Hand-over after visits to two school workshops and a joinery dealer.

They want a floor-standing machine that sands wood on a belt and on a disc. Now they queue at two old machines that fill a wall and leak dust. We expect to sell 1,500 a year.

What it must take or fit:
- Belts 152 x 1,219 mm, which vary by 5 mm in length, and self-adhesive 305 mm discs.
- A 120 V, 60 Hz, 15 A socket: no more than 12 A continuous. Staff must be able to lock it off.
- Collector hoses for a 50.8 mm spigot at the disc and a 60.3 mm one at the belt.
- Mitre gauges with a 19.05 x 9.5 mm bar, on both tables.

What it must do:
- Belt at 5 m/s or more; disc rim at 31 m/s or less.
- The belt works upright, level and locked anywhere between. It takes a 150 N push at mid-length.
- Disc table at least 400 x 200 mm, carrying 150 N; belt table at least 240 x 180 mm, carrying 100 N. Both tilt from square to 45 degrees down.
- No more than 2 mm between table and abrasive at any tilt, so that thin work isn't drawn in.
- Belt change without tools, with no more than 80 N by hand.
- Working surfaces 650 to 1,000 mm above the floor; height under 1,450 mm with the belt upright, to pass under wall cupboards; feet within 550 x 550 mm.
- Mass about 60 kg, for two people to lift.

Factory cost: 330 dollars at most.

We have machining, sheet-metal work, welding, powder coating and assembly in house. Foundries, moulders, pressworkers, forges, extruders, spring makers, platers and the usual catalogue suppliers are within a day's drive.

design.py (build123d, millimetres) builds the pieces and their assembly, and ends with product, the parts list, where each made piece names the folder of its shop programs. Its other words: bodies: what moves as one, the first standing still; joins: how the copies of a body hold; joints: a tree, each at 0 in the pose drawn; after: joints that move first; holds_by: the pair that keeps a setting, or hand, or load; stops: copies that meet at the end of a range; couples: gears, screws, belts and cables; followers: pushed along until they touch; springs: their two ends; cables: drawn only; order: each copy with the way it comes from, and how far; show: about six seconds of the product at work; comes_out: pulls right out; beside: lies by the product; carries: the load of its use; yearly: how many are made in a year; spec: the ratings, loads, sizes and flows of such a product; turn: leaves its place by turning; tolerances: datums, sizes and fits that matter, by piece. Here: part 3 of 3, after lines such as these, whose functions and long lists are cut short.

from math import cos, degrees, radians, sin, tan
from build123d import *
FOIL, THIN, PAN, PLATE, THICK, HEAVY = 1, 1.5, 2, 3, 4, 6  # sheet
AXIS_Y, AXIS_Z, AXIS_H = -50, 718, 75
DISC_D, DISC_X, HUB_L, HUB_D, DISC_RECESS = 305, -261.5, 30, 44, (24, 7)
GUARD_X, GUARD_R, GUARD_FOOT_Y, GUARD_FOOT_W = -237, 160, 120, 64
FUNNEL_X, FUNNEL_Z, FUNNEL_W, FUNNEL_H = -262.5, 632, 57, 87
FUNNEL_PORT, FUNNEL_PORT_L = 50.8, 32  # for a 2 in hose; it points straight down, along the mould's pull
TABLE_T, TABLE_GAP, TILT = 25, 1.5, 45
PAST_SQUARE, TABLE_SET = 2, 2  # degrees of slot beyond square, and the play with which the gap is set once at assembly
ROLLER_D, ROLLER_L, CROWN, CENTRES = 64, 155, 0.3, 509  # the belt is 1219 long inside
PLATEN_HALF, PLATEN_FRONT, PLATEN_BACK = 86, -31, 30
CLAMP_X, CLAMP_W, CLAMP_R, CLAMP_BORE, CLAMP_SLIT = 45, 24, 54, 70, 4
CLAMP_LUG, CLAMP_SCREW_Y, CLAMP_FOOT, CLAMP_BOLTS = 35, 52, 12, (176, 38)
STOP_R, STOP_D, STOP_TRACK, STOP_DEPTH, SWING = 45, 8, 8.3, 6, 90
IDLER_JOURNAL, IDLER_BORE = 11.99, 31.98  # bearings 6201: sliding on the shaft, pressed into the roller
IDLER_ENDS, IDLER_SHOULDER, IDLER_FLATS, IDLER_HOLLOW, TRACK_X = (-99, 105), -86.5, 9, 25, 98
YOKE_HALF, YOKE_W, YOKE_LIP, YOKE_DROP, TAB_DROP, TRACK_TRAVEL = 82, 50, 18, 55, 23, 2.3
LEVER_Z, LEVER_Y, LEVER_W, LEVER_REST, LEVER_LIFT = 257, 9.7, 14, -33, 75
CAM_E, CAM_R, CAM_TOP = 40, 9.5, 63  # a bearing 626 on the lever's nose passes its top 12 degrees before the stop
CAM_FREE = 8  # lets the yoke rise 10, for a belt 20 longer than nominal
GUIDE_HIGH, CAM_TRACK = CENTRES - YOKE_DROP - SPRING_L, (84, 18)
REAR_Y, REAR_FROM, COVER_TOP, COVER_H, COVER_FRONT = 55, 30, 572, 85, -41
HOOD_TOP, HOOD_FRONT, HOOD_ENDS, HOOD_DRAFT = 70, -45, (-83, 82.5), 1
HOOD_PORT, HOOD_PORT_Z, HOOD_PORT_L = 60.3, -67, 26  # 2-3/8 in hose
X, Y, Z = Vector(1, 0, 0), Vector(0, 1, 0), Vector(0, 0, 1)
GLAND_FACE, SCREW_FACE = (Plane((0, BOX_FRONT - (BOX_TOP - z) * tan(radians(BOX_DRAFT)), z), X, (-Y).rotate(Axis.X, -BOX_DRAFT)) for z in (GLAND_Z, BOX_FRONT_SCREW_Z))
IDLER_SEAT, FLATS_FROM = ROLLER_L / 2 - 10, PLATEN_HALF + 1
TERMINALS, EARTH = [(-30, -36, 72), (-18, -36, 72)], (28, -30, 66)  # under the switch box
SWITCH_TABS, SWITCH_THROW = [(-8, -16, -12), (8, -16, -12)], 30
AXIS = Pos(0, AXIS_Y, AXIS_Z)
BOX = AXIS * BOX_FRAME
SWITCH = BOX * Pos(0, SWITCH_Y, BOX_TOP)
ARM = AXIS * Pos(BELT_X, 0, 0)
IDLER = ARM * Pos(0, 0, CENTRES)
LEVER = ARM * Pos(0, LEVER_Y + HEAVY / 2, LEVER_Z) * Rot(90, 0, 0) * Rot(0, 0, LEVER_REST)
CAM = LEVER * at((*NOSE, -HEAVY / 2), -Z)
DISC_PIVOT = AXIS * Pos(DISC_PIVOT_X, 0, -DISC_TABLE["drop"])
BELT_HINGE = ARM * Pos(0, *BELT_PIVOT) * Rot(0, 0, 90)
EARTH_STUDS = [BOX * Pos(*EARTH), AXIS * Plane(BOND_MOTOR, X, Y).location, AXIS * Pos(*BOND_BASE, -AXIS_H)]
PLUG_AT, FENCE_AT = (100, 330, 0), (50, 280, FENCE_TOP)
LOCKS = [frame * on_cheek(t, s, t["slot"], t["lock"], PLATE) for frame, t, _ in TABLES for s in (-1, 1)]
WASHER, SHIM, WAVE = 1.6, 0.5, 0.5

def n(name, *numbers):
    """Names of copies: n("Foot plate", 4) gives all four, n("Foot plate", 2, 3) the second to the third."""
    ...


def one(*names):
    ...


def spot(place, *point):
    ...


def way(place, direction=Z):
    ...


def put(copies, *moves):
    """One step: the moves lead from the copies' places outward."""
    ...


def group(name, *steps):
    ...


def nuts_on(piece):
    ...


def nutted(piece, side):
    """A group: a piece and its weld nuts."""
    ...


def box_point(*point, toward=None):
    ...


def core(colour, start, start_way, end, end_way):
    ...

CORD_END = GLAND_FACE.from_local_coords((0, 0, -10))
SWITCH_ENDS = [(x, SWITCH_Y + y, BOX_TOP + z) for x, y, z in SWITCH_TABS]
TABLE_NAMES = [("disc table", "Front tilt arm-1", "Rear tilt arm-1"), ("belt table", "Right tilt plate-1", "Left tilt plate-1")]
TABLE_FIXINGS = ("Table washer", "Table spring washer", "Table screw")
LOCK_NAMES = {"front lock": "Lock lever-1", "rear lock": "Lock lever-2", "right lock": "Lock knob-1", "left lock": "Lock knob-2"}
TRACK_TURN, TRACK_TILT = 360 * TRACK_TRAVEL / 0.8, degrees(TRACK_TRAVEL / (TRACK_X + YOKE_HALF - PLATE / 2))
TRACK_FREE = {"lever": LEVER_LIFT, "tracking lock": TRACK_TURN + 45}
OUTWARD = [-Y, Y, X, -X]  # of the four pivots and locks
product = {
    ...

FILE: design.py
    "joints": [
        {"name": "switch", "type": "hinge", "on": "frame", "moves": "paddle", "at": spot(SWITCH, 0, 0, 8), "axis": way(SWITCH, -Y), "range": [0, SWITCH_THROW],
         "holds_by": one("Switch", "Switch paddle")},
        {"name": "motor", "type": "hinge", "on": "frame", "moves": "spindle", "at": spot(AXIS, -100, 0, 0), "axis": X},
        {"name": "arm lock", "type": "screw", "on": "frame", "moves": "arm lock", "at": spot(AXIS, CLAMP_X, -CLAMP_LUG, CLAMP_SCREW_Y), "axis": -Y, "pitch": 1.25,
         "range": [0, 360 * 11], "comes_out": True},
        {"name": "arm", "type": "hinge", "on": "frame", "moves": "arm", "at": spot(AXIS, CLAMP_X, 0, 0), "axis": -X, "range": [0, SWING],
         "after": {"arm lock": 180}, "holds_by": one("Pivot clamp", "Connecting block")},
        *({"name": body, "type": "screw", "on": "frame" if k < 2 else "arm", "moves": body, "at": spot(LOCKS[k]), "axis": OUTWARD[k], "pitch": 1.25,
           "range": [0, 360 * 10], "comes_out": True} for k, body in enumerate(LOCK_NAMES)),
        {"name": "disc table", "type": "hinge", "on": "frame", "moves": "disc table", "at": spot(DISC_PIVOT), "axis": -Y, "range": [-PAST_SQUARE, TILT],
         "after": {"front lock": 90, "rear lock": 90}, "holds_by": ["Lock washer-1", "Front tilt arm-1"]},
        {"name": "belt table", "type": "hinge", "on": "arm", "moves": "belt table", "at": spot(BELT_HINGE), "axis": X, "range": [-PAST_SQUARE, TILT],
         "after": {"right lock": 90, "left lock": 90}, "holds_by": ["Lock washer-4", "Left tilt plate-1"]},
        {"name": "tension", "type": "slide", "on": "arm", "moves": "yoke", "at": spot(ARM, 0, 0, GUIDE_HIGH), "axis": Z, "range": [-CAM_E * (1 - cos(radians(CAM_TOP))) + CAM_FREE, 0]},
        {"name": "tracking lock", "type": "screw", "on": "yoke", "moves": "tracking lock", "at": spot(IDLER, TRACK_X, 0, 0), "axis": Z, "pitch": 0.8,
         "range": [0, 360 * 12], "comes_out": True},
        {"name": "tracking nut", "type": "screw", "on": "yoke", "moves": "tracking nut", "at": spot(IDLER, TRACK_X, 0, 0), "axis": Z, "pitch": 0.8,
         "range": [-TRACK_TURN, TRACK_TURN], "after": TRACK_FREE},
        {"name": "tracking", "type": "hinge", "on": "yoke", "moves": "idler shaft", "at": spot(IDLER, PLATE / 2 - YOKE_HALF, 0, 0), "axis": -Y,
         "range": [-TRACK_TILT, TRACK_TILT], "after": TRACK_FREE, "holds_by": one("Tracking lock nut", "Idler shaft")},
        {"name": "idler", "type": "hinge", "on": "idler shaft", "moves": "idler", "at": spot(IDLER), "axis": X},
        # Lowered, the lever lies on its stop by its own weight; lifted, the spring holds its cam past centre
        {"name": "lever", "type": "hinge", "on": "yoke", "moves": "lever", "at": spot(LEVER), "axis": -Y, "range": [0, LEVER_LIFT],
         "holds_by": one("Cam roller", "Rod guide")},
        {"name": "cam roller", "type": "hinge", "on": "lever", "moves": "cam roller", "at": spot(CAM, 0, 0, SHIM + 3), "axis": Y},
    ],
    "stops": [
        *({"joint": "arm", "at": a, "between": one("Stop pin", "Pivot clamp")} for a in (0, SWING)),
        *({"joint": "disc table", "at": a, "between": one("Front tilt arm", "Lock lever")} for a in (-PAST_SQUARE, TILT)),
        *({"joint": "belt table", "at": a, "between": one("Right tilt plate", "Lock knob")} for a in (-PAST_SQUARE, TILT)),
        *({"joint": "lever", "at": a, "between": one("Tension lever", "Platen")} for a in (0, LEVER_LIFT)),
        {"joint": "tracking nut", "at": -TRACK_TURN, "between": one("Tracking nut", "Tab nut")},
        {"joint": "tension", "at": 0, "between": one("Idler roller", "Sanding belt")},
    ],
    "couples": [{"follows": "idler", "drive": "motor", "between": one("Idler roller", "Drive roller"), "belt": "Sanding belt-1"}],
    "followers": [{"joint": "tension", "between": one("Cam roller", "Rod guide"), "toward": 1},
                  {"joint": "tracking", "between": one("Idler shaft", "Tracking nut"), "toward": -1}],
    "springs": [{"copy": "Spring-1", "from": ["arm", spot(ARM, 0, 0, GUIDE_HIGH)], "to": ["yoke", spot(IDLER, 0, 0, -YOKE_DROP)]}],
    # The disc is earthed through the motor's shaft and bearings, which are inside the bought unit
    "cables": [
        {"d": 9, "finish": "black rubber", "through": [
            box_point(*CORD_END, toward=GLAND_FACE.z_dir), box_point(*GLAND_FACE.from_local_coords((0, 0, 26)), toward=GLAND_FACE.z_dir),
            ["frame", [-40, -182, 668], [1, 0, -0.5]], ["frame", [45, -168, 650], [1, 0.1, 0]], ["frame", [92, -115, 648], [0, 1, 0]], ["frame", [92, 70, 648], [0, 1, 0]],
            ["frame", [PLUG_AT[0], 200, 603], [0, 1, 0]], ["frame", [PLUG_AT[0], 250, 520], [0, 0, -1]], ["frame", [PLUG_AT[0], 255, 90], [0, 0, -1]],
            ["frame", [*PLUG_AT[:2], 12], [0, 1, 0]]]},
        core("black", CORD_END, Y, SWITCH_ENDS[1], Y),  # live, to the switch
        core("black", SWITCH_ENDS[0], -Y, TERMINALS[1], -Z),  # switched live, to the winding
        core("white", CORD_END, Y, TERMINALS[0], -Z),  # neutral
        core("green", CORD_END, Y, (EARTH[0], EARTH[1] - 4.5, EARTH[2] + 1), Y),  # earth, to the motor's frame
        {"d": 2.5, "finish": "green plastic", "through": [["frame", spot(place, s * 4.5, 0, 1.3), X] for place, s in zip(EARTH_STUDS[1:], (1, -1))]},  # and on to the base
    ],
    "order": [
        put(one("Plinth")),
        *(step for k in (1, 2, 3, 4) for step in (nutted(f"Foot plate-{k}", Z), put([f"@Foot plate-{k}"], -40 * Z))), put(n("Foot", 2), -40 * Z),
        nutted("Outrigger-1", Z), put(["@Outrigger-1"], -40 * Z), *(put(n(f"Outrigger {name}", 2), -40 * Z) for name in ("spring washer", "bolt")),
        put(n("Rear foot", 2), -40 * Z),
        *(step for k, s in ((1, -1), (2, 1)) for step in (
            group(f"side {k}", put([f"Cabinet side-{k}"]), put([f"Recess cup-{k}"], -s * 60 * X)), put([f"@side {k}"], 450 * Z))),
        put(n("Plinth bolt", 2), 30 * Z, 80 * X, 450 * Z), put(n("Plinth bolt", 3, 4), 30 * Z, -80 * X, 450 * Z), put(n("Plinth nut", 4), -40 * Z),

        group("front", put(one("Front panel")), put(one("Name plate"), -30 * Y), put(n("Rivet", 4), -30 * Y)), put(["@front"], -80 * Y), put(one("Rear panel"), 80 * Y),
        *(step for a, s in ((1, -1), (5, 1)) for k, b in ((0, -1), (2, 1)) for step in (
            put(n("Panel nut", a + k, a + k + 1), s * 3 * X, -b * 60 * Y, -s * 80 * X, 450 * Z), put(n("Panel bolt", a + k, a + k + 1), -s * 40 * X))),
        *(nutted(rail, Z) for rail in n("Top rail", 2)), nutted("Top beam-1", -Z),
        group("top", put(one("Cabinet top")), put(nuts_on("Cabinet top-1"), -100 * Z), put(["@Top beam-1"], -100 * Z), put(["@Top rail-1"], -40 * Z), put(["@Top rail-2"], -40 * Z)),
        put(["@top"], 100 * Z),
        *(put([f"Top {name}-{k}"], -24 * Z, s * 60 * X) for k, s in ((1, -1), (2, 1)) for name in ("spring washer", "bolt")),
        put(one("Base"), 80 * Z), nutted("Front bracket-1", Y), put(["@Front bracket-1"], 80 * Z), nutted("Rear bracket-1", -Y), put(["@Rear bracket-1"], 80 * Z),
        put(n("Bracket spring washer", 2), 80 * Z), put(n("Bracket bolt", 2), 80 * Z),
        group("disc guard", put(one("Guard plate")), put(one("Guard band"), -50 * X), put(["Clinch nut-6"], 20 * Y, -40 * X), put(["Clinch nut-7"], -20 * Y, -40 * X)),
        put(["@disc guard"], 250 * Z), put(n("Left base bolt", 2), 250 * Z),
        group("motor", put(one("Motor", "Motor shaft")), put(n("Key", 2), 100 * Y), put(one("Coupling"), 60 * X), put(one("Coupling screw"), 80 * Z),
              put(one("Coupling spider"), 40 * X), put(one("Earth terminal"), Vector(way(BOX)) * 40), put(one("Earth screw"), Vector(way(BOX)) * 40)),
        put(["@motor"], 70 * X, 250 * Z),
        *(put([f"Motor {name}-{k}", f"Motor {name}-{k + 2}"], 22 * Z, s * 150 * Y) for k, s in ((1, -1), (2, 1)) for name in ("spring washer", "bolt")),
        *(put([f"Earth {name}-{k}"], 40 * out) for k, out in ((2, Y), (3, Z)) for name in ("terminal", "screw")),

        group("switch box", put(one("Switch box")), put(one("Switch", "Switch paddle"), Vector(way(BOX)) * 40),
              put(one("Gland"), Vector(way(BOX, GLAND_FACE.z_dir)) * 30), put(one("Gland nut"), Vector(way(BOX, GLAND_FACE.z_dir)) * -10, Vector(way(BOX)) * -80)),
        put(["@switch box"], Vector(way(BOX)) * 120), *(put(n(f"Box {name}", 2), Vector(way(BOX)) * 80) for name in ("spring washer", "screw")),
        *(put([f"Box {name}-3"], Vector(way(BOX, SCREW_FACE.z_dir)) * 40) for name in ("spring washer", "screw")), put(one("Plug"), 50 * Z),
        put(one("Disc hood"), -100 * X), put(n("Hood screw", 4), 150 * Z),
        put(one("Disc"), -23 * X, 100 * Z, -100 * X), put(one("Disc washer"), -60 * X), put(one("Disc screw"), -60 * X), put(one("Sanding paper"), -10 * X, 100 * Z, -100 * X),
        put(one("Lower guard"), -80 * X), *(put([f"Guard {name}-{k}"], s * 11 * Y, -80 * X) for k, s in ((1, -1), (2, 1)) for name in ("spring washer", "bolt")),
        group("arm",
              put(one("Platen")), put(n("Cap weld nut", 4) + nuts_on("Platen-1"), -20 * X, 80 * Y), put(one("Rod guide", "Platen brace"), 80 * Y), put(n("Guard strap", 2), 80 * Y),
              put(one("Platen pad"), -30 * Y), put(one("Spacer block"), 40 * X), put(n("Spacer screw", 2), 40 * X),
              put(one("Drive roller"), 100 * Y), put(one("Drive shaft"), 240 * X), put(n("Roller screw", 2), 60 * Y),
              *(put([f"Drive bearing-{k}", f"Drive bearing inner ring-{k}"], s * 60 * X) for k, s in ((1, -1), (2, 1))), put(["Key-3"], 30 * Y),
              group("block", put(one("Connecting block")), put(n("Dowel", 2), 20 * X), put(one("Stop pin"), -80 * X), put(["Pointer-2"], -80 * X), put(["Pointer screw-2"], -80 * X)),
              put(["@block"], -60 * X), *(put(n(f"Block {name}", 3), 30 * X, 80 * Y) for name in ("spring washer", "screw")),
              group("cap", put(one("Bearing cap")), put(n("Dowel", 3, 4), -20 * X)), put(["@cap"], 40 * X), put(n("Cap screw", 4), 40 * X),
              put(one("Driven hub"), -80 * X), put(["Coupling screw-2"], 60 * Z), put(one("Pivot clamp"), -100 * X), put(one("Circlip"), -60 * X), put(one("Clamp screw"), -80 * Y),
              put(one("Spring"), 80 * Y),  # it goes in at its free length, and the yoke presses it down
              group("idler", put(one("Idler roller")), put(["Idler bearing-1", "Idler bearing inner ring-1"], -30 * X)),
              group("yoke", put(one("Yoke")), put(one("Yoke rod"), -40 * Z), put(one("Yoke spring washer"), 90 * Z), put(one("Yoke bolt"), 90 * Z),
                    put(one("Idler shim"), 60 * X), put(["@idler"], 80 * Z), put(one("Idler shaft"), 220 * X),
                    put(["Idler bearing-2", "Idler bearing inner ring-2"], 60 * X), put(one("Idler circlip"), 60 * X), put(one("Idler washer"), -40 * X), put(one("Idler nut"), -40 * X),
                    put(one("Tab nut"), 60 * Y), put(one("Tracking nut"), 60 * Y), put(one("Tracking screw"), -70 * Z), put(one("Tracking lock nut"), 50 * Z)),
              put(["@yoke"], 440 * Z),
              group("lever", put(one("Tension lever")), put(one("Grip"), Vector(way(LEVER, X)) * 130)),
              put(one("Lever washer"), 60 * Y), put(["@lever"], 130 * X), put(one("Lever bolt"), 70 * Y), put(one("Lever nut"), -12 * Y, -30 * X, 80 * Y),
              put(one("Cam shim"), 60 * Y), put(one("Cam roller", "Cam roller inner ring"), 60 * Y), put(one("Cam screw"), 60 * Y)),
        put(["@arm"], 300 * X), put(n("Clamp bolt", 4), 200 * Z), put(n("Right base bolt", 2), 200 * Z),
        put(one("Sanding belt"), 350 * X),  # it goes on with the lever lifted
        group("rear guard", put(one("Rear guard")), put(n("Clinch nut", 5), -40 * Y)), put(["@rear guard"], 600 * Z), put(n("Guard knob", 3, 4), 40 * Y),
        put(one("Idler guard"), 120 * Z), put(["Guard knob-5"], 40 * Y), put(one("Belt hood"), -18 * Z, 300 * X), put(n("Guard knob", 2), 40 * Y),
        *(group(table, put(one(table.capitalize())), put([first, second], -80 * Z), *(put(n(name, 4 * k + 1, 4 * k + 4), -80 * Z) for name in TABLE_FIXINGS),
                put(one(("Disc scale", "Belt scale")[k]), 60 * (-Y, -X)[k])) for k, (table, first, second) in enumerate(TABLE_NAMES)),
        put(["@disc table"], -200 * X), *(put([f"Pivot {name}-{k}"], 60 * out) for k, out in enumerate(OUTWARD, 1) for name in ("bush", "screw")),
        {**put(["@belt table"], -200 * Y), "turn": {"at": spot(BELT_HINGE), "axis": X, "angle": -40}},
        *(put([copy], 60 * out) for k, out in enumerate(OUTWARD, 1) for copy in (f"Lock washer-{k}", [*LOCK_NAMES.values()][k - 1])), put(one("Stop fence"), 100 * Z),
        put(one("Pointer"), -60 * Y), put(one("Pointer screw"), -60 * Y),
    ],
    "show": [
        {"move": {"switch": SWITCH_THROW}, "seconds": 0.3}, {"move": {"motor": 1440}, "seconds": 2, "steady": True}, {"move": {"switch": 0}, "seconds": 0.3},
        {"move": {body: 90 for body in LOCK_NAMES}, "seconds": 0.4}, {"move": {"disc table": TILT, "belt table": TILT}, "seconds": 0.8},
        {"move": {"disc table": 0, "belt table": 0}, "seconds": 0.6}, {"move": {"lever": LEVER_LIFT}, "seconds": 0.5}, {"move": {"lever": 0}, "seconds": 0.4},
        {"move": {"arm lock": 180}, "seconds": 0.2}, {"move": {"arm": SWING}, "seconds": 1},
    ],
    # The idler's bearing seats are 32 N7, as their load turns on the outer rings
    "tolerances": {"Idler roller": {"features": [{"at": [IDLER_BORE / 2, 0, s * (IDLER_SEAT + 5)], "size": "JS7"} for s in (-1, 1)]}},
    "beside": one("Stop fence"),
    "carries": [{"on": one("Disc table"), "newtons": 150}, {"on": one("Belt table"), "newtons": 100}],
    "spec": {
        "volts": 120, "watts": 1400, "grams": 60500,
        "work": [{"drive": "lever", "by": "hand", "out": "tension", "travel": 6}],
        "loads": [
            {"joint": "motor", "newton_metres": 6.1}, {"joint": "lever", "newtons": 200},
            {"on": "Disc-1", "newtons": 150, "way": X, "at": spot(AXIS, DISC_X, -120, 0)},
            {"on": "Platen-1", "newtons": 150, "way": Y, "at": spot(ARM, 0, PLATEN_FRONT, CENTRES / 2)},
            {"on": "Idler guard-1", "newtons": 100, "way": Y, "at": spot(ARM, 0, COVER_FRONT, COVER_TOP - 20)},
            {"on": "Guard plate-1", "newtons": 100, "way": X, "at": spot(AXIS, GUARD_X, 0, GUARD_R - 5)},
            {"on": "Disc hood-1", "newtons": 100, "way": Z, "at": [FUNNEL_X, AXIS_Y + FUNNEL_PORT / 2, FUNNEL_Z - FUNNEL_H]},
            {"on": "Belt hood-1", "newtons": 100, "way": -X, "at": spot(ARM, HOOD_ENDS[1], HOOD_PORT / 2, HOOD_PORT_Z)},
            {"on": "Gland-1", "newtons": 156, "way": way(BOX, GLAND_FACE.z_dir)},
        ],
    },
}
